Subject: Right-angle gearbox for our axis drives, 1,500 a year

We build motor-driven machine axes. On the newer frames the motor no longer fits in line with the driven shaft, so we need a right-angle reduction gearbox between the two. The motor's axis must cross the output axis, because the same frame is built left- and right-handed. Some boxes will hang with the motor up, others with it sideways or down.

The motor is a NEMA 34 type: 73 mm pilot, 2 mm high, four M6 screws on a 69.6 mm square, and a 14 mm shaft with a 5 mm key, ending 37 mm from its face. It gives 8.5 N m continuously and 13 N m at peak. Our controllers are set up for exactly 4:1. The machine plate has the same 73 mm bore, right through, and the same screw square. The driven hub takes a 16 mm shaft end, 32 mm long, with a 5 mm key, and is held by an M5 end screw.

At the output we need 27 N m continuously at 250 rpm, and 45 N m when starting and stopping, in both directions. The belt pulls sideways with up to 400 N at the middle of the hub. Now and then the shaft sees 350 N of thrust, in or out. Short moves run the motor at 2,500 rpm. With the input held, play at the output should stay under 15 arcmin.

The box rides on a moving carriage: at most 3.5 kg, 95 mm square seen along the output shaft, and 150 mm from its back to the machine plate. It works indoors at 5 to 40 °C in dust and coolant mist, moving about half the time, and should run 15,000 hours without relubrication. The output shaft must reach our line clean and unmarked.

The maker will be a mid-sized gearbox firm with its own machining, gear cutting and grinding, and the usual suppliers of castings, forgings, plastics, sheet metal, heat treatment, coatings and standard parts.

## Design

**Where to turn the corner**

The brief asks for 27 N m continuous and 45 N m peak. I design for 30 and 50 N m, with 450 N sideways and 430 N along the shaft, so there is something in hand. At 4:1 the motor's 13 N m gives at most 52 N m before losses, so the motor itself nearly limits the peak.

A worm is out because its axes do not cross. A single 4:1 bevel pair would cross, but inside 95 mm the wheel can be about 80 mm, which leaves a 20 mm pinion. That has half the radius of a 40 mm gear, so its tooth force doubles, on teeth half the size. I therefore split the work: a 1:1 bevel pair turns the corner and one planetary stage gives the 4:1.

The bevels go first. There they carry 13 N m; after the planetary stage they would carry 50, nearly four times the tooth force in the same cube.

**The bevel pair and the motor's shaft**

Each bevel has 16 straight teeth of module 2.5, 40 mm on the pitch circle, with a face of 8.5 mm. At the mean radius of 17 mm, 13 N m makes 765 N. I estimate about 290 MPa at the roots and 1,130 MPa on the flanks, against roughly 1,470 MPa allowable for case-hardened 16MnCr5; a load test must confirm it. Straight teeth push each gear away from the crossing point whichever way they turn, so each thrust path needs only one strong direction.

The motor's shaft ends 5.5 mm from the crossing point, so it needs a hollow hub, 23 mm across. If the driving gear sat on that hub, its root circle at the small end, 24.9 mm, would leave under 1 mm of metal. So the driving gear sits beyond the crossing point on a 15 mm tail. The hub passes the driven gear's end washer with 1.0 mm to spare. A 6005 bearing carries the hub and a 6202 the tail.

**The planetary stage**

Sun and planets have 24 teeth and the ring 72, at module 0.8: 1 + 72/24 = 4. Module 1 with 18, 18 and 54 teeth gives the same ratio in similar room, but leaves only 2.25 mm between a planet's roots and its 11 mm bore. With 24 teeth it is 3.1 mm.

No member floats, so the planets share the load only as well as the parts are made. I allow one planet half the torque: 6.5 N m at 9.6 mm is about 680 N on a sun tooth. Over 12.8 mm of face that makes some 1,100 MPa on the flanks before load factors; the full sum for flanks and roots is due before release.

The planets run on needle cages between two cheeks, in one piece with the output shaft. Pins held at one end would see about four times the bending. The carrier has a 6003 ahead of the planets and a 6810 behind them, 38.5 mm apart. The belt acts about 24 mm beyond the front one, so 450 N becomes 450 × 62.5/38.5 = 730 N there. Two 6003s side by side in front would put 1,530 N on the outer one. The front bearing takes a push on the shaft and the rear one a pull.

The sun shaft runs in a 6203 behind its bevel and a 608 inside the carrier, 40.5 mm apart, which keeps the sun centred among the planets.

**Casing**

The mass limit settles the metal. The bored cube holds about 440 cm³; in cast iron it alone would weigh 3.2 kg. In aluminium 6061 it is 1.2 kg. Aluminium teeth would not stand the planets, so the ring gear is a 42CrMo4 band of the barrel between two aluminium pieces.

Four M5 × 50 screws of class 12.9 run from the pilot's face through the barrel into the cube. At 5.5 N m each pulls about 6.4 kN. Friction at a radius of 36 mm then holds about 110 N m, against 50 N m of reaction. Their counterbores break into the pilot's edge, and their holes leave only 0.85 mm of barrel wall outside them. Both keep the barrel at 80 mm, but first pieces must show that the thin wall survives drilling and, in the ring gear, nitriding; if not, the barrel must grow.

The output pilot is 5 mm high, which the machine's through bore allows. The front bearing can then sit flush with the pilot's face.

**Making 1,500 a year**

The cube is sawn from square extrusion and bored from two faces only. Its walls reach 20 mm, which die casting tends to leave porous, and every seat would still need boring. The adapter is turned with both bearing seats in one chucking. The output housing is turned from square bar, then milled and drilled.

Sun and planets are turned, hobbed and case hardened. The bevels' teeth are milled gap by gap, and their flanks are not ground afterwards. The ring's teeth are broached right through, then nitrided. The input shaft and the output shaft with its carrier are turned from tempered 42CrMo4 and ground. The motor's keyway is sunk by EDM, as no broach can pass a blind bore. The pins are 100Cr6, hardened and ground, since the needles run on them.

Bearings, needle cages, thrust washers, shims, circlips, keys and screws are bought. The yellow LDPE cap that guards the output shaft is injection moulded.

**Putting it together**

1. The input shaft gets its key, gear, shim, bearings and circlip, and slides into the cube by hand. An M6 thread in the bore's floor draws it out again while the shim under the far bearing is picked. Another shim and a circlip then hold it in.
2. The sun shaft and its 6203 go into the warmed adapter, followed by circlip, shim, key, bevel, washer and end screw.
3. The 608 goes into the carrier and the 6810 onto it. Planets enter through its side windows, and the pins are pressed in from the rear.
4. The output housing takes its shim and 6003, then the ring gear, carrier, circlip and key.
5. Both chambers are greased and the joints sealed. The adapter goes on the cube, the output group on the adapter, warmed again for the 6810, then the tie screws and the cap.

**Against the brief**

- Ratio and crossing axes: met, 4:1 at 90 degrees.
- 27 N m continuous: to be tested. The motor gives 8.5 × 4 × 0.94 = 32 N m, and the 94 % efficiency is an estimate.
- 45 N m peak: to be tested on the bevels and the planetary teeth; the bevel sums allow 50. The shaft's plain 16 mm section sees 62 MPa in torsion, and I estimate 200 MPa at the keyway. The output key bears 6,250 N on 20 × 2 mm, or 156 MPa. The keyway's fatigue under reversing torque is still to be worked out, and the buyer must name the hub's metal, as aluminium may not bear that pressure.
- 400 N sideways, 350 N thrust: met by calculation at 450 and 430 N. The 6003 sees 730 N across and 430 N along, against a static rating of about 3,200 N; the 6810, rated higher, sees 280 and 430 N.
- 2,500 rpm: to be tested. The bevels reach 5.2 m/s, near the top of what straight teeth do quietly.
- Play under 15 arcmin: to be tested. The nominal sum is 7.2 in the spur teeth, 1.8 in the needles and 3.4 in the bevels, 12.4 in all; tooth errors eat into the rest. The motor's key has play of its own, because the hub has no clamp.
- 3.5 kg: met, 3.15 kg.
- 95 mm square: met, 86 mm.
- 150 mm to the plate: met, 133 mm.
- 15,000 hours: the 6003 at 730 N, with a rating of about 6 kN, gives (6,000/730)³ = 555 million turns, or 37,000 hours at 250 rpm. The needle cages, which have less in hand if one planet takes half the load, and the grease are to be tested.
- Any position: met. Grease needs no level.
- 5 to 40 °C: to be tested. At 27 N m some 45 W of loss must leave through the case and the machine plate.
- Dust and mist: rubber-sealed bearings close both shafts and sealant the joints; to be tested.
- Motor, plate and hub: met. Both faces have the 73 mm fit and the 69.6 mm square, the keyed 14 mm bore ends 38 mm from the motor's face, enough for the 37 mm shaft, and the output end is 16 × 32 mm with a 5 mm key and an M5 thread. The M6 flange screws go in through a 38 mm gap in front of the cube, so they are tightened from the side.
- Clean shaft: met. The cap is 33.3 mm long and covers the whole 16 mm end up to its shoulder; one of 31 mm would leave 2.3 mm bare there.

Service needs heat: the adapter must be warmed to release the rear carrier bearing.

design.py (build123d, millimetres) builds the pieces and their assembly, and ends with product, the parts list, where each made piece names the folder of its shop programs. Its other words: bodies: what moves as one, the first standing still; joins: how the copies of a body hold; joints: a tree, each at 0 in the pose drawn; holds_by: the pair that keeps a setting, or hand, or load; loose: taken away before the rest moves; flexible: thin and springy; couples: gears, screws, belts and cables; order: each copy with the way it comes from, and how far; show: about six seconds of the product at work; stands: false if it is held, hung or bolted down; mounted: what a wall, door or bench holds; planet: wheels on a carrier; part_of: the larger machine; yearly: how many are made in a year; spec: the ratings, loads, sizes and flows of such a product; fills: oil, gas, sand, potting or vacuum in a vessel, not drawn.

FILE: design.py
"""Right-angle planetary gearbox for NEMA 34 motors: a 1:1 bevel pair, then one 4:1 planetary stage."""
from math import acos, asin, atan, cos, hypot, pi, radians, sin, tan

from build123d import *


# Casing
CUBE = 85
EDGE, BREAK = 0.5, 0.3  # chamfers
BARREL_D, ADAPTER_L, RING_L, NECK_L = 80, 15, 16, 7
FLANGE_W, FLANGE_T, FLANGE_R, FLANGE_HOLE_D = 86, 10, 3, 7
PILOT_D, HOLE_SQUARE = 73, 69.6  # NEMA 34 pilot and hole square, on both faces
PILOT_H = 5  # higher than a NEMA 34 motor's 2: the machine needs a through bore or a recess of 5.5
RECESS_H, MOTOR_SCREW, MOTOR_CORE, MOTOR_TAP_L = 3, 6, 5, 14  # NEMA 34 mount
TIE_CIRCLE, TIE_COUNT, TIE_START, COUNTERBORE_D = 73, 4, 45, 10
TIE_D, TIE_CORE, TIE_L, TIE_HOLE_D, TIE_TAP_L, COUNTERBORE_H = 5, 4.2, 50, 5.3, 13, 13
TIE_HEAD_D = 8.5  # ISO 4762 M5, class 12.9, tightened to only 5.5 N m as the head bears on aluminium
TAP_ROOM = 3  # drilled beyond each thread
SPIGOT_D, SPIGOT_H, SOCKET_H, ROOM_D = 65, 2, 2.5, 56  # joints of the barrel, room for the carrier
NOSE_D, PASSAGE_D, PASSAGE_H = 50, 43.5, 38  # the adapter's nose in the cube, way in for the driven bevel
CHAMBER_D, CHAMBER_H = 45, 68.5  # bevel chamber
LIP_D, LIP_T, STEP_D, STEP_H, THROAT_D = 35, 2, 60, 2, 31  # shoulders for the outer rings of the 6203, 6810 and 6003

# Fits, on the diameter
SLIP, SPIGOT_PLAY, LOOSE = 0.04, 0.02, 0.1  # pilots and nose, the spigots that centre the ring gear, shims
SHAFT_TIGHT, SEAT_TIGHT, KEY_TIGHT = 0.01, 0.02, 0.02  # m5 journals, N7 seats, P9 keyways
SEAT_PLAY, TIP_PLAY, NEEDLE_PLAY = 0.01, 0.01, 0.01  # H7 seats of the input's bearings, g5 tip of the sun, G6 bore of a planet
PIN_TIGHT, PIN_END_TIGHT, POCKET_TIGHT = 0.01, 0.02, 0.01  # in the carrier: planet pins in its rear and front cheek, the 608
RELIEF_W, RELIEF_H = 1.3, 0.2  # undercut at ground shoulders

# Ball bearings, ISO 15, 2RS: bore, outside, width
B6003 = (17, 35, 10)  # front of the carrier
B6810 = (50, 65, 7)  # rear of the carrier, so that the planets lie between its bearings
B6203, B608 = (17, 40, 12), (8, 22, 7)  # sun shaft: behind the bevel, and at its tip in the carrier
B6202, B6005 = (15, 35, 11), (25, 47, 12)  # input shaft
SEAL_RIM, SEAL_T, SEAL_SUNK, SEAL_GROOVE = 2, 0.6, 0.2, 0.4  # the seal snaps into a groove of the outer ring
SEAL_PRESS = 0.12  # its rim and lip press on the rings
# Circlips, DIN 471 on shafts and DIN 472 in bores: seat, groove, thickness, back width, lug height, eye
CLIP17 = (17, 16.2, 1, 2.3, 3.8, 1.7)
CLIP25, CLIP40, CLIP47 = (25, 23.9, 1.2, 3, 4.4, 2), (40, 42.5, 1.75, 3.9, 5.8, 2.5), (47, 49.5, 1.75, 4.4, 6.4, 2.5)
CLIP_PLAY = 0.1
# Parallel keys, DIN 6885 A, 5 x 5
KEY_W, KEY_IN_SHAFT, KEY_IN_HUB = 5, 3, 2.3
OUTPUT_KEY_L, GEAR_KEY_L = 25, 12

# Planetary stage
MODULE, PRESSURE_ANGLE, DEDENDUM, BACKLASH = 0.8, 20, 1.25, 0.04
SUN_TEETH, PLANET_TEETH, PLANETS = 24, 24, 3
RING_TEETH = SUN_TEETH + 2 * PLANET_TEETH
RATIO = 1 + RING_TEETH / SUN_TEETH
ORBIT_R = MODULE * (SUN_TEETH + PLANET_TEETH) / 2
SUN_D, PLANET_D, RING_BORE = MODULE * (SUN_TEETH + 2), MODULE * (PLANET_TEETH + 2), 56.4
PLANET_W, PLANET_BORE, PLANET_CHAMFER, RING_FILLET = 12.8, 11, 0.2, 0.8
TOOTH_LEAD = 0.5  # chamfer on the ends of the teeth, which slide into mesh
PIN_D, PIN_END_D, WASHER_D, WASHER_T = 8, 6, 14, 0.5
SUN_SHOULDER_D, SUN_SHOULDER_L, SUN_NECK_D = 21.5, 3, 16.5  # the hob runs out over the neck
TIP_CENTRE_D, END_CENTRE_D = 3, 5  # the sun shaft is hobbed and ground between these centres

# Carrier: two cheeks and three posts, in one piece with the output shaft
CARRIER_D, CARRIER_T, CARRIER_GAP, CARRIER_BORE, CARRIER_HUB_D = 49.5, 7, 14, 23, 29
RIM_D, RIM_T = 53, 1.5  # behind the rear bearing, which takes a pull on the shaft; the front one takes a push
WINDOW_D, WINDOW_AT = 50, 33  # each planet's window is the cut of a disc cutter, so far from the axis
POCKET_SUNK, POCKET_RELIEF_D, POCKET_RELIEF_H = 1.5, 19, 0.5  # the 608 in the front cheek
CARRIER_ROOM = 1  # between its faces and the output housing

# Bevel pair, measured from the apex of the cones
BEVEL_MODULE, BEVEL_TEETH, BEVEL_FACE, BEVEL_BACKLASH, CONE_ANGLE = 2.5, 16, 8.5, 0.08, 45
BEVEL_D, BEVEL_HUB_D, BEVEL_TOE, BEVEL_BACK = 42, 28, 15.5, 28
HUB_FILLET, KEYWAY_FILLET = 0.8, 0.5  # against cracks in the quench
CONE = radians(CONE_ANGLE)
CONE_L = BEVEL_MODULE * BEVEL_TEETH / 2 / sin(CONE)
TOE_SCALE = 1 - BEVEL_FACE / CONE_L
SHIM_D, SHIM_T = 21, 0.5  # behind each gear; the driven gear's is picked from its measured mounting distance
SEAT_SHIM_BORE = 25  # under an outer ring: picked to set the driving gear's depth, and the carrier's end float of 0.05
END_WASHER_D, END_WASHER_T, END_SCREW, END_CORE, END_SCREW_L, END_TAP_L = 20, 3, 4, 3.3, 12, 11
END_HOLE_D, END_HEAD_D = 4.5, 8.96  # for an ISO 10642 M4 screw, tightened to 2.5 N m

# Input shaft, measured from the apex
MOTOR_SHAFT_D, MOTOR_SHAFT_L = 14, 38  # keyed hub 14, depth from the motor face
INPUT_END, INPUT_SHOULDER, INPUT_BODY_D, COLLAR_D, COLLAR_L = 37, 21.5, 23, 29, 3
FLOAT_SHIM_BORE, FLOAT_SHIM_T = 37, 0.3  # a shim under the housing's circlip is picked to leave 0.1 of end float
PULL_SCREW, PULL_CORE, PULL_TAP_L = 6, 5, 9  # in the bore's floor: draws the shaft out with its gear and both bearings

# Output shaft and its cap
SHAFT_D, SHAFT_L, KEY_FROM_END = 16, 32, 3  # keyed shaft 16
SEAT_PROUD = 2.5
SHOULDER_D, SHOULDER_H = 22, 1.5  # bearing shoulder
CENTRE_D = 4  # 60 degree centre holes
HUB_SCREW, HUB_CORE, HUB_TAP_L, HUB_CENTRE_D = 5, 4.2, 12.5, 7  # tapped centre after DIN 332 D, for a hub's end screw
KEY_ANGLE = -20  # from straight down
CAP_L, CAP_RIM_D, CAP_DRAFT, CAP_FILLET = 33.3, 24, 0.46, 0.4  # its mouth reaches the shaft's shoulder
CAP_WALL, CAP_PLAY = 1.3, 0.15  # free at the mouth, its draft wedges it on the shaft's end
CAP_KEY_PLAY = 0.2  # the key stays free in its pocket

# Stations along the output axis, from the cube's front face
HALF, AXIS_Z = CUBE / 2, FLANGE_W / 2
X_RING = ADAPTER_L
X_NECK = X_RING + RING_L
FLANGE_FACE = NECK_L + FLANGE_T
HOUSING_L = FLANGE_FACE + PILOT_H
X_PILOT = X_NECK + HOUSING_L
X_TIE = X_PILOT - COUNTERBORE_H
X_OUTPUT = X_PILOT - B6003[2]
X_REAR = X_RING - SPIGOT_H - B6810[2]  # the rear bearing lies against the ring gear's spigot
X_SEAT = X_REAR - CLIP_PLAY
X_SUN = X_REAR + B6810[2] + WASHER_T
X_CHEEK = X_SUN + CARRIER_GAP
X_TIP = X_CHEEK + POCKET_SUNK
HOUSING_FLOOR = X_CHEEK + CARRIER_T + CARRIER_ROOM - X_NECK
HOUSING_SEAT = X_OUTPUT - SHIM_T - X_NECK
BEVEL_BEARING = BEVEL_BACK + SHIM_T  # from the apex to the bearing behind each bevel gear
X_NOSE = BEVEL_BEARING - HALF
NOSE_L = LIP_T - X_NOSE
X_SHOULDER = X_NOSE + B6203[2]
SUN_CLIP = X_SHOULDER - CLIP_PLAY
# Sun shaft, from the sun's back face
SUN_W, SUN_SHOULDER, SUN_JOURNAL = CARRIER_GAP, X_SHOULDER - X_SUN, X_NOSE + EDGE - X_SUN
SUN_END = X_TIP + B608[2] - EDGE - X_SUN
SUN_SHANK_L = X_SUN + HALF - BEVEL_TOE - 1  # short of the gear's face, so that the end screw clamps with any shim
GEAR_KEY_AT = (BEVEL_TOE + BEVEL_BACK) / 2
SUN_KEY_END = BEVEL_BACK - HALF - X_SUN
INPUT_TAIL = BEVEL_BEARING + B6202[2] - EDGE
INPUT_CLIP = INPUT_SHOULDER + B6005[2]
HOUSING_CLIP = INPUT_CLIP + FLOAT_SHIM_T
NEAR_SEAT_H = HALF - INPUT_SHOULDER + SHIM_T  # the near bearing stays off its shoulder: the far one takes the bevel's thrust
FAR_SEAT_H = HALF + BEVEL_BEARING + B6202[2] + SHIM_T
# Carrier and output shaft, from the front bearing's shoulder
CARRIER_SEAT, WINDOW, CHEEK, POCKET = (x - X_OUTPUT for x in (X_REAR, X_SUN, X_CHEEK, X_TIP))
CARRIER_BACK, POCKET_FLOOR = CARRIER_SEAT - RIM_T, POCKET + B608[2]
PIN_L = CHEEK - CARRIER_BACK
OUTPUT_SEAT_L = B6003[2] + SEAT_PROUD
OUTPUT_END = OUTPUT_SEAT_L + SHAFT_L
OUTPUT_KEY_AT = OUTPUT_END - KEY_FROM_END - OUTPUT_KEY_L / 2
X_CAP = X_OUTPUT + OUTPUT_END + CAP_WALL - CAP_L
UP = (Align.CENTER, Align.CENTER, Align.MIN)


def broken(corners):
    """Corners (diameter, z) of a turned outline; a third number chamfers that corner."""
    points = []
    for k, (d, z, *size) in enumerate(corners):
        if not size:
            points.append((d, z))
            continue
        for d2, z2, *_ in (corners[k - 1], corners[(k + 1) % len(corners)]):
            share = size[0] / hypot((d2 - d) / 2, z2 - z)
            points.append((d + (d2 - d) * share, z + (z2 - z) * share))
    return points


def section(*corners):
    """Half section of a turned piece, to be revolved about Z."""
    with BuildSketch(Plane.XZ) as half:
        Polygon(*[(d / 2, z) for d, z in broken(corners)], align=None)
    return half.sketch


def band(d1, d2, z, width):
    """Half section of a groove or a plain ring."""
    return section((d1, z), (d2, z), (d2, z + width), (d1, z + width))


def centre(d, z, way):
    """Mouth and point of a 60 degree centre hole in the face at z."""
    return [(d, z), (0, z + way * d * cos(radians(30)))]


def rims(piece, d):
    """The round edges of that diameter."""
    return piece.edges().filter_by(GeomType.CIRCLE).filter_by(lambda edge: abs(2 * edge.radius - d) < 0.001)


def clip_groove(clip, z):
    seat, groove, thickness = clip[:3]
    return band(groove, 2 * seat - groove, z, thickness + CLIP_PLAY)


def relief(d, z):
    return band(d - 2 * RELIEF_H, d + 2 * RELIEF_H, z, RELIEF_W)


def key_seat(shaft_d, z, length, width=KEY_W - KEY_TIGHT):
    """Outline of a key on the floor of its keyway, on the +X side of a shaft."""
    with BuildSketch(Plane((shaft_d / 2 - KEY_IN_SHAFT, 0, z), x_dir=(0, 0, 1), z_dir=(1, 0, 0))) as seat:
        SlotOverall(length, width)
    return seat.sketch


def hub_keyway(bore, z, corner=0):
    with BuildSketch(Plane.XY.offset(z)) as way:
        Rectangle(bore / 2 + KEY_IN_HUB, KEY_W, align=(Align.MIN, Align.CENTER))
        if corner:
            fillet(way.vertices().group_by(Axis.X)[-1], corner)
    return way.sketch


def polar(r, angle):
    return r * cos(angle), r * sin(angle)


def flank(teeth, inner, outer, thinning, count=3):
    """Points (radius, angle from the tooth's middle) on an involute flank."""
    pitch = MODULE * teeth / 2
    base = pitch * cos(radians(PRESSURE_ANGLE))
    involute = lambda r: tan(acos(base / r)) - acos(base / r)
    start = max(inner, base)
    radii = [start + (outer - start) * (k / (count - 1)) ** 1.5 for k in range(count)]
    return [(r, (pi * MODULE / 2 - thinning) / (2 * pitch) + involute(pitch) - involute(r)) for r in radii]


def spur_outline(teeth):
    """An external gear with a tooth on +X and round roots."""
    pitch, step = MODULE * teeth / 2, 2 * pi / teeth
    root, side = pitch - DEDENDUM * MODULE, flank(teeth, 0, pitch + MODULE, BACKLASH / 2)
    with BuildSketch() as gear:
        with BuildLine():
            for k in range(teeth):
                rise, fall = ([polar(r, k * step + way * a) for r, a in side] for way in (-1, 1))
                ThreePointArc(*rise)
                ThreePointArc(rise[-1], polar(side[-1][0], k * step), fall[-1])
                ThreePointArc(*fall)
                ThreePointArc(fall[0], polar(root, (k + 0.5) * step), polar(side[0][0], (k + 1) * step - side[0][1]))
        make_face()
    return gear.sketch


def ring_gap(count=3):
    """One flank of a gap in the ring gear."""
    return flank(RING_TEETH, RING_BORE / 2, MODULE * (RING_TEETH / 2 + DEDENDUM), -BACKLASH / 2, count)


def ring_outline():
    step, side = 2 * pi / RING_TEETH, ring_gap()
    with BuildSketch() as gear:
        with BuildLine():
            for k in range(RING_TEETH):
                rise, fall = ([polar(r, k * step + way * a) for r, a in side] for way in (-1, 1))
                ThreePointArc(*rise)
                Line(rise[-1], fall[-1])
                ThreePointArc(*fall)
                Line(fall[0], polar(side[0][0], (k + 1) * step - side[0][1]))
        make_face()
    return gear.sketch


def on_cone(height, scale=1):
    """(diameter, z) at a height over the pitch cone, on the heel or scaled toward the apex."""
    return 2 * scale * (CONE_L * sin(CONE) + height * cos(CONE)), scale * (CONE_L * cos(CONE) - height * sin(CONE))


def bevel_outline():
    """Corners of the bevel gear's blank, from the toe's recess over the crown to the hub."""
    root, tip = -DEDENDUM * BEVEL_MODULE, BEVEL_MODULE
    toe_root, toe_tip, heel_tip, heel_root = on_cone(root, TOE_SCALE), on_cone(tip, TOE_SCALE), on_cone(tip), on_cone(1.4 * root)
    return [(toe_root[0] - 2 * (BEVEL_TOE - toe_root[1]), BEVEL_TOE), toe_tip, (BEVEL_D, heel_tip[1] * BEVEL_D / heel_tip[0]),
            (BEVEL_D, heel_tip[1] + (heel_tip[0] - BEVEL_D) / 2), heel_root, (BEVEL_HUB_D, heel_root[1])]


def bevel_gap(scale):
    """Section of one tooth gap square to the pitch cone: spherical involutes and a round root."""
    base = asin(sin(CONE) * cos(radians(PRESSURE_ANGLE)))
    involute = lambda t: acos(cos(t) / cos(base)) / sin(base) - acos(tan(base) / tan(t)) if t > base else 0
    half = (pi * BEVEL_MODULE + BEVEL_BACKLASH) / (2 * BEVEL_MODULE * BEVEL_TEETH) - involute(CONE)
    plane = Plane(Vector(sin(CONE), 0, cos(CONE)) * CONE_L * scale, x_dir=(cos(CONE), 0, -sin(CONE)), z_dir=(sin(CONE), 0, cos(CONE)))
    side = []
    for height in (-0.8, -0.55, -0.3, 0, 0.5, 1.1):
        t = CONE + atan(height * BEVEL_MODULE / CONE_L)
        ray = Vector(*polar(sin(t), half + involute(t)), cos(t))
        point = plane.to_local_coords(ray * (CONE_L * scale / ray.dot(plane.z_dir)))
        side.append((point.X, point.Y))
    other = [(u, -v) for u, v in side]
    with BuildSketch(plane) as gap:
        with BuildLine():
            Spline(*side)
            Line(side[-1], other[-1])
            Spline(*other)
            ThreePointArc(other[0], (-DEDENDUM * BEVEL_MODULE * scale, 0), side[0])
        make_face()
    return gap.sketch


def make_bevel_housing():
    """Origin at the apex; the output axis is X and the motor sits on +Y."""
    motor_face, front = Plane.XZ.reverse().offset(HALF), Plane.YZ.offset(HALF)
    near, far = B6005[1] + SEAT_PLAY, B6202[1] + SEAT_PLAY  # the load stands still on these outer rings, so they may slide
    with BuildPart() as cube:
        Box(CUBE, CUBE, CUBE)
        chamfer(cube.edges(), EDGE)
        with Locations(motor_face):  # NEMA 34 mount
            Hole((PILOT_D + SLIP) / 2, RECESS_H)
            Hole(near / 2, NEAR_SEAT_H)
            Hole(CHAMBER_D / 2, CHAMBER_H)
            Hole(far / 2, FAR_SEAT_H)
            with GridLocations(HOLE_SQUARE, HOLE_SQUARE, 2, 2):
                CounterBoreHole(MOTOR_CORE / 2, MOTOR_SCREW / 2, MOTOR_TAP_L, MOTOR_TAP_L + TAP_ROOM)
        with BuildSketch(motor_face.offset(HOUSING_CLIP - HALF)):
            Circle(CLIP47[1] / 2)
        extrude(amount=CLIP47[2] + CLIP_PLAY, mode=Mode.SUBTRACT)
        with Locations(front):
            Hole(NOSE_D / 2, NOSE_L + EDGE)
            Hole(PASSAGE_D / 2, PASSAGE_H)
            with PolarLocations(TIE_CIRCLE / 2, TIE_COUNT, TIE_START):
                CounterBoreHole(TIE_CORE / 2, TIE_D / 2, TIE_TAP_L, TIE_TAP_L + TAP_ROOM)
        for d, axis, size in ((PILOT_D + SLIP, Axis.Y, BREAK), (near, Axis.Y, BREAK), (far, Axis.Y, EDGE), (NOSE_D, Axis.X, EDGE)):
            chamfer(rims(cube, d).sort_by(axis)[-1], size)
    return cube.part


def make_adapter():
    """First band of the barrel, with the origin on the cube's face; one bore centres the carrier's rear bearing and the ring gear."""
    seat, nose, socket, floor = B6203[1] - SEAT_TIGHT, NOSE_D - SLIP, B6810[1] - SEAT_TIGHT, X_SEAT - STEP_H
    with BuildPart() as adapter:
        revolve(section((LIP_D, -NOSE_L), (nose, -NOSE_L, EDGE), (nose, 0), (BARREL_D, 0, BREAK), (BARREL_D, ADAPTER_L, BREAK),
                        (socket, ADAPTER_L, BREAK), (socket, X_SEAT), (STEP_D, X_SEAT), (STEP_D, floor),
                        (seat, floor, BREAK), (seat, X_NOSE), (LIP_D, X_NOSE)), Axis.Z)
        revolve(clip_groove(CLIP40, SUN_CLIP), Axis.Z, mode=Mode.SUBTRACT)
        with PolarLocations(TIE_CIRCLE / 2, TIE_COUNT, TIE_START):
            Hole(TIE_HOLE_D / 2)
    return adapter.part


def make_ring_gear():
    """Second band of the barrel, with the origin on the adapter's face."""
    spigot, socket, pilot = B6810[1] - SEAT_TIGHT - SPIGOT_PLAY, RING_L - SOCKET_H, RING_BORE - LOOSE
    with BuildPart() as ring:
        revolve(section((pilot, -SPIGOT_H, TOOTH_LEAD), (spigot, -SPIGOT_H, BREAK), (spigot, 0), (BARREL_D, 0, BREAK),
                        (BARREL_D, RING_L, BREAK), (SPIGOT_D, RING_L, BREAK), (SPIGOT_D, socket), (pilot, socket)), Axis.Z)
        fillet(rims(ring, SPIGOT_D).sort_by(Axis.Z)[0], RING_FILLET)
        extrude(ring_outline(), RING_L, both=True, mode=Mode.SUBTRACT)
        with PolarLocations(TIE_CIRCLE / 2, TIE_COUNT, TIE_START):
            Hole(TIE_HOLE_D / 2)
    return ring.part


def make_output_housing():
    """Neck, flange and NEMA 34 pilot, with the origin on the ring gear's face."""
    seat, spigot, pilot = B6003[1] - SEAT_TIGHT, SPIGOT_D - SPIGOT_PLAY, PILOT_D - SLIP
    with BuildPart() as housing:
        with BuildSketch(Plane.XY.offset(NECK_L)):
            RectangleRounded(FLANGE_W, FLANGE_W, FLANGE_R)
            Circle(ROOM_D / 2, mode=Mode.SUBTRACT)
        extrude(amount=FLANGE_T)
        chamfer(housing.faces().sort_by(Axis.Z)[-1].outer_wire().edges(), BREAK)
        revolve(section((THROAT_D, HOUSING_FLOOR), (ROOM_D, HOUSING_FLOOR), (ROOM_D, -SPIGOT_H), (spigot, -SPIGOT_H, BREAK), (spigot, 0),
                        (BARREL_D, 0, BREAK), (BARREL_D, FLANGE_FACE), (pilot, FLANGE_FACE), (pilot, HOUSING_L, EDGE),
                        (seat, HOUSING_L, BREAK), (seat, HOUSING_SEAT), (THROAT_D, HOUSING_SEAT)), Axis.Z)
        with GridLocations(HOLE_SQUARE, HOLE_SQUARE, 2, 2):
            Hole(FLANGE_HOLE_D / 2)
        with Locations((0, 0, HOUSING_L)), PolarLocations(TIE_CIRCLE / 2, TIE_COUNT, TIE_START):
            CounterBoreHole(TIE_HOLE_D / 2, COUNTERBORE_D / 2, COUNTERBORE_H)
    return housing.part


def make_input_shaft():
    """Origin at the apex; the motor's shaft slides in at +Z and drives by its key."""
    tail, journal, bottom = B6202[0] + SHAFT_TIGHT, B6005[0] + SHAFT_TIGHT, HALF - MOTOR_SHAFT_L
    with BuildPart() as shaft:
        revolve(section(*centre(CENTRE_D, -INPUT_TAIL, 1)[::-1], (tail, -INPUT_TAIL, EDGE), (tail, -BEVEL_TOE), (INPUT_BODY_D, -BEVEL_TOE, BREAK),
                        (INPUT_BODY_D, INPUT_SHOULDER - COLLAR_L), (COLLAR_D, INPUT_SHOULDER - COLLAR_L, EDGE), (COLLAR_D, INPUT_SHOULDER, BREAK),
                        (journal, INPUT_SHOULDER), (journal, INPUT_END, BREAK), (MOTOR_SHAFT_D, INPUT_END, EDGE), (MOTOR_SHAFT_D, bottom), (0, bottom)), Axis.Z)
        for groove in (clip_groove(CLIP25, INPUT_CLIP), relief(B6005[0], INPUT_SHOULDER), relief(B6202[0], -BEVEL_TOE - RELIEF_W)):
            revolve(groove, Axis.Z, mode=Mode.SUBTRACT)
        with Locations((0, 0, bottom)):
            CounterBoreHole(PULL_CORE / 2, PULL_SCREW / 2, PULL_TAP_L, PULL_TAP_L + TAP_ROOM)
        extrude(hub_keyway(MOTOR_SHAFT_D, bottom), MOTOR_SHAFT_L, mode=Mode.SUBTRACT)
        extrude(key_seat(B6202[0], -GEAR_KEY_AT, GEAR_KEY_L), KEY_W, mode=Mode.SUBTRACT)
    return shaft.part


def make_bevel_gear():
    """Straight mitre gear with its origin at the apex and a tooth over the keyway."""
    with BuildPart() as gap:
        loft([bevel_gap(TOE_SCALE - 0.1), bevel_gap(1.1)], ruled=True)
    with BuildPart() as gear:
        revolve(section((B6202[0], BEVEL_TOE, BREAK), *bevel_outline(), (BEVEL_HUB_D, BEVEL_BACK, EDGE), (B6202[0], BEVEL_BACK, BREAK)), Axis.Z)
        fillet(rims(gear, BEVEL_HUB_D).sort_by(Axis.Z)[0], HUB_FILLET)
        with PolarLocations(0, BEVEL_TEETH, 180 / BEVEL_TEETH):
            add(gap.part, mode=Mode.SUBTRACT)
        extrude(hub_keyway(B6202[0], 0, KEYWAY_FILLET), BEVEL_BACK, mode=Mode.SUBTRACT)
    return gear.part


def spur_gear(teeth, width):
    """Teeth with a lead-in at both ends."""
    blank = MODULE * (teeth + 2) + LOOSE
    with BuildPart() as gear:
        extrude(spur_outline(teeth), width)
        revolve(section((0, 0), (blank, 0, TOOTH_LEAD), (blank, width, TOOTH_LEAD), (0, width)), Axis.Z, mode=Mode.INTERSECT)
    return gear.part


def sun_diameters(stock=0):
    """Gear seat, journal and tip of the sun shaft, with so much stock."""
    return B6202[0] + SHAFT_TIGHT + stock, B6203[0] + SHAFT_TIGHT + stock, B608[0] - TIP_PLAY + stock


def make_sun_shaft():
    """Origin on the sun's back face."""
    (shank, journal, tip), neck = sun_diameters(), SUN_SHOULDER + SUN_SHOULDER_L
    with BuildPart() as shaft:
        add(spur_gear(SUN_TEETH, SUN_W))
        revolve(section(*centre(END_CENTRE_D, -SUN_SHANK_L, 1)[::-1], (shank, -SUN_SHANK_L, BREAK), (shank, SUN_JOURNAL), (journal, SUN_JOURNAL, BREAK),
                        (journal, SUN_SHOULDER), (SUN_SHOULDER_D, SUN_SHOULDER), (SUN_SHOULDER_D, neck), (SUN_NECK_D, neck), (SUN_NECK_D, SUN_W),
                        (tip, SUN_W), (tip, SUN_END, EDGE), *centre(TIP_CENTRE_D, SUN_END, -1)), Axis.Z)
        for groove in (relief(B6203[0], SUN_SHOULDER - RELIEF_W), relief(B608[0], SUN_W)):
            revolve(groove, Axis.Z, mode=Mode.SUBTRACT)
        extrude(key_seat(B6202[0], SUN_KEY_END - GEAR_KEY_L, 2 * GEAR_KEY_L), KEY_W, mode=Mode.SUBTRACT)  # open to the end
        with Locations(Plane.XY.offset(-SUN_SHANK_L).reverse()):
            CounterBoreHole(END_CORE / 2, END_SCREW / 2, END_TAP_L, END_TAP_L + TAP_ROOM)
    return shaft.part


def make_planet():
    bore = PLANET_BORE + NEEDLE_PLAY
    with BuildPart() as planet:
        add(spur_gear(PLANET_TEETH, PLANET_W))
        Hole(bore / 2)
        chamfer(rims(planet, bore), PLANET_CHAMFER)
    return planet.part


def make_planet_pin():
    """Origin on the shoulder that is pressed against the carrier's front cheek."""
    with BuildPart() as pin:
        revolve(section((0, -PIN_L), (PIN_D, -PIN_L, BREAK), (PIN_D, 0, BREAK), (PIN_END_D, 0), (PIN_END_D, CARRIER_T, BREAK), (0, CARRIER_T)), Axis.Z)
    return pin.part


def carrier_outline(stock=0):
    """Corners from the shaft's end to the carrier's rim, with so much stock on the ground diameters."""
    end, seat, rear, front = SHAFT_D + stock, B6003[0] + SHAFT_TIGHT + stock, B6810[0] + SHAFT_TIGHT + stock, CHEEK + CARRIER_T
    return [(end, OUTPUT_END, EDGE + stock / 2), (end, OUTPUT_SEAT_L), (seat, OUTPUT_SEAT_L, 0.2 + stock / 4), (seat, 0), (SHOULDER_D, 0),
            (SHOULDER_D, -SHOULDER_H), (CARRIER_HUB_D, -SHOULDER_H, EDGE), (CARRIER_HUB_D, front), (CARRIER_D, front, BREAK),
            (CARRIER_D, WINDOW), (rear, WINDOW - WASHER_T), (rear, CARRIER_SEAT), (RIM_D, CARRIER_SEAT)]


def carrier_hollow():
    """Corners of the sun's room and the 608's pocket, from the back face inward."""
    pocket = B608[1] - POCKET_TIGHT
    return [(CARRIER_BORE, CARRIER_BACK, EDGE), (CARRIER_BORE, POCKET - EDGE), (pocket, POCKET), (pocket, POCKET_FLOOR),
            (POCKET_RELIEF_D, POCKET_FLOOR), (POCKET_RELIEF_D, POCKET_FLOOR + POCKET_RELIEF_H)]


def make_output_shaft():
    """Shaft and planet carrier in one, with the origin on the front bearing's shoulder."""
    with BuildPart() as shaft:
        revolve(section(*centre(HUB_CENTRE_D, OUTPUT_END, -1)[::-1], *carrier_outline(), (RIM_D, CARRIER_BACK, BREAK),
                        *carrier_hollow(), *centre(CENTRE_D, POCKET_FLOOR + POCKET_RELIEF_H, 1)), Axis.Z)
        for groove in (relief(B6003[0], 0), relief(B6810[0], CARRIER_SEAT), clip_groove(CLIP17, B6003[2])):
            revolve(groove, Axis.Z, mode=Mode.SUBTRACT)
        extrude(key_seat(SHAFT_D, OUTPUT_KEY_AT, OUTPUT_KEY_L), KEY_W, mode=Mode.SUBTRACT)
        with Locations((0, 0, OUTPUT_END)):
            CounterBoreHole(HUB_CORE / 2, HUB_SCREW / 2, HUB_TAP_L, HUB_TAP_L + TAP_ROOM)
        with Locations((0, 0, WINDOW)), PolarLocations(WINDOW_AT, PLANETS):
            Cylinder(WINDOW_D / 2, CARRIER_GAP, align=UP, mode=Mode.SUBTRACT)
        with Locations(Plane.XY.offset(CARRIER_BACK).reverse()), PolarLocations(ORBIT_R, PLANETS):
            CounterBoreHole((PIN_END_D - PIN_END_TIGHT) / 2, (PIN_D - PIN_TIGHT) / 2, PIN_L - WASHER_T)
    return shaft.part


def make_end_washer():
    with BuildPart() as washer:
        Cylinder(END_WASHER_D / 2, END_WASHER_T, align=UP)
        with Locations((0, 0, END_WASHER_T)):
            CounterSinkHole(END_HOLE_D / 2, END_HEAD_D / 2, counter_sink_angle=90)
    return washer.part


def plain_ring(bore, outside, width):
    with BuildPart() as ring:
        revolve(band(bore, outside, 0, width), Axis.Z)
    return ring.part


def cap_outline(grow):
    """Shaft and key seen from the end, grown all round."""
    with BuildSketch() as outline:
        Circle(SHAFT_D / 2 + grow)
        Rectangle(SHAFT_D / 2 + KEY_W - KEY_IN_SHAFT + CAP_KEY_PLAY + grow, KEY_W + 2 * (CAP_KEY_PLAY + grow), align=(Align.MIN, Align.CENTER))
        fillet(outline.vertices().group_by(Axis.X)[-1], CAP_FILLET + grow / 2)
        fillet(outline.vertices().filter_by(lambda v: 0 < v.X < SHAFT_D / 2 + grow), CAP_FILLET + 0.2)
    return outline.sketch


def make_shaft_cap():
    """Origin at the mouth."""
    with BuildPart() as core:
        extrude(cap_outline(CAP_PLAY), CAP_L - CAP_WALL, taper=CAP_DRAFT)
        fillet(core.edges().group_by(Axis.Z)[-1], CAP_FILLET / 2)
    with BuildPart() as cap:
        extrude(cap_outline(CAP_PLAY + CAP_WALL), CAP_L, taper=CAP_DRAFT)
        fillet(cap.edges().group_by(Axis.Z)[-1], 2 * CAP_FILLET)
        Cylinder(CAP_RIM_D / 2, CAP_WALL, align=UP)
        add(core.part, mode=Mode.SUBTRACT)
    return cap.part


# Bought parts: bearings and needle cages are plain rings without their balls and rollers

def ring_split(bearing):
    return bearing[0] + 0.32 * (bearing[1] - bearing[0])


def make_inner_ring(bearing):
    return plain_ring(bearing[0], ring_split(bearing), bearing[2])


def make_outer_ring(bearing, sealed=False):
    """With sealed, it has the groove for the seal that shows."""
    _, outside, width = bearing
    inside = ring_split(bearing) + 0.6
    with BuildPart() as ring:
        revolve(section((inside, 0), (outside, 0, BREAK), (outside, width, BREAK), (inside, width)), Axis.Z)
        if sealed:
            for d, depth in ((outside - 2 * SEAL_RIM, SEAL_T + SEAL_SUNK), (outside - 2 * (SEAL_RIM - SEAL_GROOVE), SEAL_T)):
                revolve(band(inside, d, width - SEAL_T - SEAL_SUNK, depth), Axis.Z, mode=Mode.SUBTRACT)
    return ring.part


def make_seal(bearing):
    """The seal that a bearing shows to the outside, in the bearing's coordinates."""
    lip, rim = ring_split(bearing) - SEAL_PRESS, bearing[1] - 2 * (SEAL_RIM - SEAL_GROOVE) + SEAL_PRESS
    with BuildPart() as seal:
        revolve(band(lip, rim, bearing[2] - SEAL_T - SEAL_SUNK, SEAL_T), Axis.Z)
    return seal.part


def make_circlip(clip):
    """As it sits in its groove, with the gap toward +X."""
    seat, groove, thickness, back, lug, eye = clip
    way = 1 if groove < seat else -1  # it widens outward on a shaft, inward in a bore
    circles = sorted([(groove / 2, 0), (groove / 2 + way * 0.8 * back, -way * 0.2 * back)])
    eye_r = groove / 2 + way * (lug / 2 + 0.05)
    eye_angle = (lug / 2 + (0.8 if way > 0 else 3)) / eye_r
    with BuildPart() as ring:
        with BuildSketch():
            for (radius, offset), mode in ((circles[1], Mode.ADD), (circles[0], Mode.SUBTRACT)):
                with Locations((offset, 0)):
                    Circle(radius, mode=mode)
            Polygon((0, 0), polar(seat, -eye_angle), polar(seat, eye_angle), align=None, mode=Mode.SUBTRACT)
            with Locations(polar(eye_r, -eye_angle), polar(eye_r, eye_angle)):
                Circle(lug / 2)
                Circle(eye / 2, mode=Mode.SUBTRACT)
        extrude(amount=thickness)
    return ring.part


def make_key(length):
    with BuildPart() as key:
        extrude(key_seat(2 * KEY_IN_SHAFT, 0, length, KEY_W), KEY_W)
    return key.part


def hex_socket(across, z):
    with BuildSketch(Plane.XY.offset(z)) as socket:
        RegularPolygon(across / 2, 6, major_radius=False)
    return socket.sketch


def make_tie_screw():
    with BuildPart() as screw:
        revolve(section((0, -TIE_L), (TIE_D, -TIE_L, 0.6), (TIE_D, 0), (TIE_HEAD_D, 0), (TIE_HEAD_D, TIE_D, 0.4), (0, TIE_D)), Axis.Z)
        extrude(hex_socket(4, TIE_D), -2.75, mode=Mode.SUBTRACT)
    return screw.part


def make_end_screw():
    with BuildPart() as screw:
        revolve(section((0, -END_SCREW_L), (END_SCREW, -END_SCREW_L, 0.4), (END_SCREW, (END_SCREW - END_HEAD_D) / 2), (END_HEAD_D, 0), (0, 0)), Axis.Z)
        extrude(hex_socket(2.5, 0), -1.8, mode=Mode.SUBTRACT)
    return screw.part


def along(x, turn=0):
    """On the output axis: the piece's Z along +x, its X straight down before the turn."""
    return Pos(x, 0, AXIS_Z) * Rot(0, 90, 0) * Rot(0, 0, turn)


def across(y, turn=0):
    """On the input axis: the piece's Z along +y, its X toward the output before the turn."""
    return Pos(-HALF, y, AXIS_Z) * Rot(-90, 0, 0) * Rot(0, 0, turn)


FLIP = Rot(180, 0, 0)
# Turns that put all teeth in mesh
PLANET_ANGLES = [KEY_ANGLE + k * 360 / PLANETS for k in range(PLANETS)]
SUN_ANGLE = RATIO * KEY_ANGLE + 180 / SUN_TEETH
INPUT_ANGLE = SUN_ANGLE + 180 / BEVEL_TEETH
SEAT_R = B6202[0] / 2 - KEY_IN_SHAFT


def orbit(x, angle):
    return along(x, angle) * Pos(ORBIT_R, 0, 0)


if __name__ == "__main__":
    bevel, gear_key, shim = make_bevel_gear(), make_key(GEAR_KEY_L), plain_ring(B6202[0] + LOOSE, SHIM_D, SHIM_T)
    planet, pin, tie_screw = make_planet(), make_planet_pin(), make_tie_screw()
    cage, washer = plain_ring(PIN_D, PLANET_BORE, PLANET_W), plain_ring(PIN_D + LOOSE, WASHER_D, WASHER_T)
    seat_shim = plain_ring(SEAT_SHIM_BORE + LOOSE, B6202[1] - 2 * LOOSE, SHIM_T)
    x_planet = X_SUN + (CARRIER_GAP - PLANET_W) / 2
    assembly = Compound(children=[
        Pos(-HALF, 0, AXIS_Z) * make_bevel_housing(),  # Bevel housing-1
        along(0) * make_adapter(),  # Adapter-1
        along(X_RING) * make_ring_gear(),  # Ring gear-1
        along(X_NECK) * make_output_housing(),  # Output housing-1
        *[along(X_TIE) * place * tie_screw for place in PolarLocations(TIE_CIRCLE / 2, TIE_COUNT, TIE_START)],  # Tie screw
        across(0, INPUT_ANGLE) * make_input_shaft(),  # Input shaft-1
        across(0, INPUT_ANGLE) * FLIP * bevel,  # Bevel gear-1
        across(-GEAR_KEY_AT, INPUT_ANGLE) * Pos(SEAT_R, 0, 0) * gear_key,  # Gear key-1
        across(-BEVEL_BEARING) * shim,  # Shim-1
        across(INPUT_SHOULDER) * make_inner_ring(B6005),  # Bearing 6005 inner-1
        across(INPUT_SHOULDER) * make_outer_ring(B6005, sealed=True),  # Bearing 6005 outer-1
        across(INPUT_SHOULDER) * make_seal(B6005),  # Bearing 6005 seal-1
        across(INPUT_CLIP) * make_circlip(CLIP25),  # Circlip 25-1
        across(INPUT_CLIP) * plain_ring(FLOAT_SHIM_BORE + LOOSE, B6005[1] - 2 * LOOSE, FLOAT_SHIM_T),  # Float shim-1
        across(HOUSING_CLIP, 120) * make_circlip(CLIP47),  # Circlip 47-1
        across(-BEVEL_BEARING - B6202[2]) * make_inner_ring(B6202),  # Bearing 6202 inner-1
        across(-BEVEL_BEARING - B6202[2]) * make_outer_ring(B6202),  # Bearing 6202 outer-1
        across(HALF - FAR_SEAT_H) * seat_shim,  # Seat shim-1
        along(X_SUN, SUN_ANGLE) * make_sun_shaft(),  # Sun shaft-1
        along(-HALF, SUN_ANGLE) * bevel,  # Bevel gear-2
        along(GEAR_KEY_AT - HALF, SUN_ANGLE) * Pos(SEAT_R, 0, 0) * gear_key,  # Gear key-2
        along(BEVEL_BACK - HALF) * shim,  # Shim-2
        along(BEVEL_TOE - HALF) * FLIP * make_end_washer(),  # End washer-1
        along(BEVEL_TOE - HALF - END_WASHER_T) * FLIP * make_end_screw(),  # End screw-1
        along(X_NOSE) * make_inner_ring(B6203),  # Bearing 6203 inner-1
        along(X_NOSE) * make_outer_ring(B6203),  # Bearing 6203 outer-1
        along(X_SHOULDER) * make_circlip(CLIP40),  # Circlip 40-1
        along(X_TIP) * make_inner_ring(B608),  # Bearing 608 inner-1
        along(X_TIP) * make_outer_ring(B608),  # Bearing 608 outer-1
        along(X_OUTPUT, KEY_ANGLE) * make_output_shaft(),  # Output shaft-1
        *[orbit(X_CHEEK, a) * pin for a in PLANET_ANGLES],  # Planet pin
        *[orbit(x_planet, a) * Rot(0, 0, -a * RING_TEETH / PLANET_TEETH) * planet for a in PLANET_ANGLES],  # Planet
        *[orbit(x_planet, a) * cage for a in PLANET_ANGLES],  # Needle cage
        *[orbit(x, a) * washer for x in (X_CHEEK - WASHER_T, X_SUN) for a in PLANET_ANGLES],  # Thrust washer
        along(X_REAR) * make_inner_ring(B6810),  # Bearing 6810 inner-1
        along(X_REAR) * make_outer_ring(B6810),  # Bearing 6810 outer-1
        along(X_OUTPUT) * make_inner_ring(B6003),  # Bearing 6003 inner-1
        along(X_OUTPUT) * make_outer_ring(B6003, sealed=True),  # Bearing 6003 outer-1
        along(X_OUTPUT) * make_seal(B6003),  # Bearing 6003 seal-1
        along(X_OUTPUT - SHIM_T) * seat_shim,  # Seat shim-2
        along(X_PILOT, 160) * make_circlip(CLIP17),  # Circlip 17-1
        along(X_OUTPUT + OUTPUT_KEY_AT, KEY_ANGLE) * Pos(SHAFT_D / 2 - KEY_IN_SHAFT, 0, 0) * make_key(OUTPUT_KEY_L),  # Output key-1
        along(X_CAP, KEY_ANGLE) * make_shaft_cap(),  # Shaft cap-1
    ])


def made(name, material, finish, **more):
    return {name: {"folder": name.lower().replace(" ", "_"), "material": material, "finish": finish, **more}}


def bearing(size, suffix, **more):
    return {f"Bearing {size} {ring}": {"bought": f"BEARING {size}", "order_as": f"{size}-{suffix}", **more} for ring in ("inner", "outer")}


def put(copies, way, travel):
    return {"put": copies, "from": way, "travel": travel}


def each(name, *numbers):
    return [f"{name}-{n}" for n in numbers]


def rings(size):
    return [f"Bearing {size} inner-1", f"Bearing {size} outer-1"]


def outward(place):
    return list(Plane(place).x_dir)


ALUMINIUM, GEAR_STEEL, SHAFT_STEEL = "aluminium 6061-T6", "case-hardening steel 16MnCr5", "alloy steel 42CrMo4"
FRONT, BACK, MOTOR, FAR = [1, 0, 0], [-1, 0, 0], [0, 1, 0], [0, -1, 0]
THREE = (1, 2, 3)

product = {
    "name": "Right-angle planetary gearbox, NEMA 34, 4:1",
    "yearly": 1500,
    "part_of": "stepper-driven machine axis",
    "pieces": {
        **made("Bevel housing", ALUMINIUM, "black paint"),
        **made("Adapter", ALUMINIUM, "black paint"),
        **made("Ring gear", SHAFT_STEEL, "black paint"),
        **made("Output housing", ALUMINIUM, "aluminium"),  # face and pilot are bright, but neck and flange edges are painted black
        **made("Input shaft", SHAFT_STEEL, "steel"),
        **made("Bevel gear", GEAR_STEEL, "steel"),
        **made("Sun shaft", GEAR_STEEL, "steel"),
        **made("Planet", GEAR_STEEL, "steel"),
        **made("Planet pin", "bearing steel 100Cr6", "steel"),
        **made("Output shaft", SHAFT_STEEL, "steel"),
        **made("End washer", SHAFT_STEEL, "steel"),
        **made("Shaft cap", "LDPE", "#ffe030 plastic", flexible=True),
        **bearing(6005, "2RS"), **bearing(6202, "2RS"),
        **bearing(6003, "2RS C3"), **bearing(6203, "2RS C3"), **bearing(608, "2RS C3"),  # more clearance where the outer ring sits tight
        **bearing(6810, "2RS C3", bought="thin-section ball bearing 6810-2RS C3", material="bearing steel 100Cr6", finish="steel"),
        **{f"Circlip {size}": {"bought": f"circlip DIN {norm} {size}", "material": "spring steel", "finish": "blackened steel", "flexible": True}
           for norm, size in ((471, 17), (471, 25), (472, 40), (472, 47))},
        # Every bearing comes with a seal on each side; only the two that face out of the casing are pieces here
        **{f"Bearing {size} seal": {"bought": f"rubber seal, supplied in the {size}-2RS", "material": "rubber NBR", "finish": "black rubber"} for size in (6003, 6005)},
        "Needle cage": {"bought": "needle roller and cage assembly K 8x11x13", "material": "bearing steel 100Cr6", "finish": "steel"},
        "Thrust washer": {"bought": "hardened shim washer DIN 988 8x14x0.5", "material": "spring steel", "finish": "steel"},
        "Shim": {"bought": "shim washer DIN 988 15x21x0.5", "material": "spring steel", "finish": "steel"},
        "Float shim": {"bought": "shim washer DIN 988 37x47x0.3", "material": "spring steel", "finish": "steel"},
        "Seat shim": {"bought": "shim washer DIN 988 25x35x0.5", "material": "spring steel", "finish": "steel"},
        "Gear key": {"bought": f"parallel key DIN 6885 A 5x5x{GEAR_KEY_L}", "material": "steel C45", "finish": "steel"},
        "Output key": {"bought": f"parallel key DIN 6885 A 5x5x{OUTPUT_KEY_L}", "material": "steel C45", "finish": "steel"},
        "Tie screw": {"bought": f"ISO4762 M{TIE_D}x{TIE_L}", "finish": "blackened steel"},
        "End screw": {"bought": f"ISO10642 M{END_SCREW}x{END_SCREW_L}", "finish": "blackened steel"},
    },
    "bodies": {
        "casing": ["Bevel housing-1"],
        "input": ["Input shaft-1", "Bevel gear-1", "Gear key-1", "Shim-1", "Bearing 6005 inner-1", "Bearing 6202 inner-1", "Circlip 25-1"],
        "sun": ["Sun shaft-1", "Bevel gear-2", "Gear key-2", "Shim-2", "End washer-1", "End screw-1", "Bearing 6203 inner-1", "Bearing 608 inner-1"],
        "carrier": ["Output shaft-1", "Circlip 17-1", "Output key-1", *each("Planet pin", *THREE), *each("Thrust washer", *range(1, 7)),
                    "Bearing 6003 inner-1", "Bearing 6810 inner-1", "Bearing 608 outer-1"],
        **{f"planet {n}": [f"Planet-{n}", f"Needle cage-{n}"] for n in THREE},
        "cap": ["Shaft cap-1"],
    },
    "joins": [
        *[[f"Bearing {ring}-1", f"{seat}-1", "press"] for ring, seat in (
            ("6005 inner", "Input shaft"), ("6202 inner", "Input shaft"), ("6203 inner", "Sun shaft"), ("6203 outer", "Adapter"), ("608 outer", "Output shaft"),
            ("6810 inner", "Output shaft"), ("6810 outer", "Adapter"), ("6003 inner", "Output shaft"), ("6003 outer", "Output housing"))],
        *[[f"Bearing {size} seal-1", f"Bearing {size} outer-1", "snap"] for size in (6005, 6003)],
        ["Bevel gear-1", "Input shaft-1", "press"], ["Bevel gear-2", "Sun shaft-1", "press"],  # a light fit that centres; the keys carry the torque
        *[[pin, "Output shaft-1", "press"] for pin in each("Planet pin", *THREE)],
        ["Circlip 17-1", "Output shaft-1", "snap"], ["Circlip 25-1", "Input shaft-1", "snap"], ["Circlip 47-1", "Bevel housing-1", "snap"],
        ["Circlip 40-1", "Adapter-1", "snap"],
        ["End screw-1", "Sun shaft-1", "glue"], *[[screw, "Bevel housing-1", "glue"] for screw in each("Tie screw", 1, 2, 3, 4)],  # threadlocker
        ["Output key-1", "Output shaft-1", "press"], ["Gear key-1", "Input shaft-1", "press"], ["Gear key-2", "Sun shaft-1", "press"],
    ],
    "joints": [
        {"name": "input", "type": "hinge", "on": "casing", "moves": "input", "at": [-HALF, 0, AXIS_Z], "axis": MOTOR},
        {"name": "sun", "type": "hinge", "on": "casing", "moves": "sun", "at": [0, 0, AXIS_Z], "axis": FRONT},
        {"name": "output", "type": "hinge", "on": "casing", "moves": "carrier", "at": [X_PILOT, 0, AXIS_Z], "axis": FRONT},
        *[{"name": f"planet {n}", "type": "hinge", "on": "carrier", "moves": f"planet {n}", "at": list(orbit(X_SUN + CARRIER_GAP / 2, a).position), "axis": FRONT}
          for n, a in zip(THREE, PLANET_ANGLES)],
        {"name": "cap", "type": "slide", "on": "carrier", "moves": "cap", "at": [X_CAP, 0, AXIS_Z], "axis": FRONT, "range": [0, 45], "loose": True,
         "holds_by": ["Shaft cap-1", "Output shaft-1"]},
    ],
    "couples": [
        {"follows": "sun", "drive": "input", "ratio": 1, "between": ["Bevel gear-2", "Bevel gear-1"]},
        {"follows": "output", "drive": "sun", "ratio": 1 / RATIO, "between": ["Planet-1", "Sun shaft-1"], "planet": True},  # all three planets share it
        *[{"follows": f"planet {n}", "drive": "output", "ratio": -RING_TEETH / PLANET_TEETH, "between": [f"Planet-{n}", "Ring gear-1"], "planet": True} for n in THREE],
    ],
    "order": [
        # The seals are already in the bearings as bought
        *[{"group": f"sealed {size}", "steps": [{"put": rings(size)}, put([f"Bearing {size} seal-1"], way, 5)]} for size, way in ((6005, MOTOR), (6003, FRONT))],
        {"group": "input", "steps": [
            {"put": ["Input shaft-1"]},
            put(["Gear key-1"], outward(across(0, INPUT_ANGLE)), 10),
            put(["Bevel gear-1"], FAR, 30), put(["Shim-1"], FAR, 15), put(rings(6202), FAR, 15),
            put(["@sealed 6005"], MOTOR, 20), put(["Circlip 25-1"], MOTOR, 10)]},
        {"group": "sun", "steps": [{"put": ["Sun shaft-1"]}, put(rings(6203), BACK, 30)]},
        {"group": "adapter", "steps": [
            {"put": ["Adapter-1"]}, put(["@sun"], FRONT, 45), put(["Circlip 40-1"], FRONT, 45), put(["Shim-2"], BACK, 15),
            put(["Gear key-2"], outward(along(0, SUN_ANGLE)), 5),
            put(["Bevel gear-2"], BACK, 20), put(["End washer-1"], BACK, 10), put(["End screw-1"], BACK, 15)]},
        *[{"group": f"planet {n}", "steps": [{"put": [f"Planet-{n}"]}, put([f"Needle cage-{n}"], BACK, 15)]} for n in THREE],
        {"group": "carrier", "steps": [
            {"put": ["Output shaft-1"]}, put(rings(608), BACK, 35), put(rings(6810), FRONT, 85),
            *[put(copies, outward(along(0, a)), 25) for n, a in zip(THREE, PLANET_ANGLES)
              for copies in (each("Thrust washer", n, n + PLANETS), [f"@planet {n}"])],
            put(each("Planet pin", *THREE), BACK, 35)]},
        {"group": "output", "steps": [
            {"put": ["Output housing-1"]}, put(["Seat shim-2"], FRONT, 15), put(["@sealed 6003"], FRONT, 15), put(["Ring gear-1"], BACK, 10),
            put(["@carrier"], BACK, 80), put(["Circlip 17-1"], FRONT, 40), put(["Output key-1"], outward(along(0, KEY_ANGLE)), 10)]},
        # The input group slides in and out by hand while its seat shim is picked
        {"put": ["Bevel housing-1"]}, put(["Seat shim-1"], MOTOR, 90), put(["@input"], MOTOR, 90), put(["Float shim-1"], MOTOR, 15), put(["Circlip 47-1"], MOTOR, 15),
        # Housings are warmed to take their tight bearings, and the barrel's three joints get liquid sealant, which is no piece here
        put(["@adapter"], FRONT, 40), put(["@output"], FRONT, 40),
        put(each("Tie screw", 1, 2, 3, 4), FRONT, 65), put(["Shaft cap-1"], FRONT, 35),
    ],
    "show": [{"move": {"cap": 45}, "seconds": 1}, {"move": {"input": 360 * RATIO}, "seconds": 4.5, "steady": True}, {"move": {"cap": 0}, "seconds": 1}],
    "stands": False,
    "mounted": ["Output housing-1"],
    "fills": [{"in": "Bevel housing-1", "of": "lithium EP grease", "litres": 0.02}, {"in": "Ring gear-1", "of": "lithium EP grease", "litres": 0.008}],
    "spec": {
        "size": [174, FLANGE_W, FLANGE_W],
        "grams": 3150,
        "mates": [["Bevel housing-1", "NEMA 34 mount"], ["Input shaft-1", "keyed hub 14"], ["Output shaft-1", "keyed shaft 16"], ["Output housing-1", "NEMA 34 motor"]],
        "work": [{"drive": "input", "by": "motor", "out": "output", "travel": 360 / RATIO, "newtons": 30000, "rated": 8500}],
        "loads": [{"joint": "output", "newton_metres": 50},
                  {"on": "Output shaft-1", "newtons": 450, "way": [0, 0, -1], "at": [X_OUTPUT + OUTPUT_KEY_AT, 0, AXIS_Z]},
                  {"on": "Output shaft-1", "newtons": 430, "way": BACK}],
    },
}
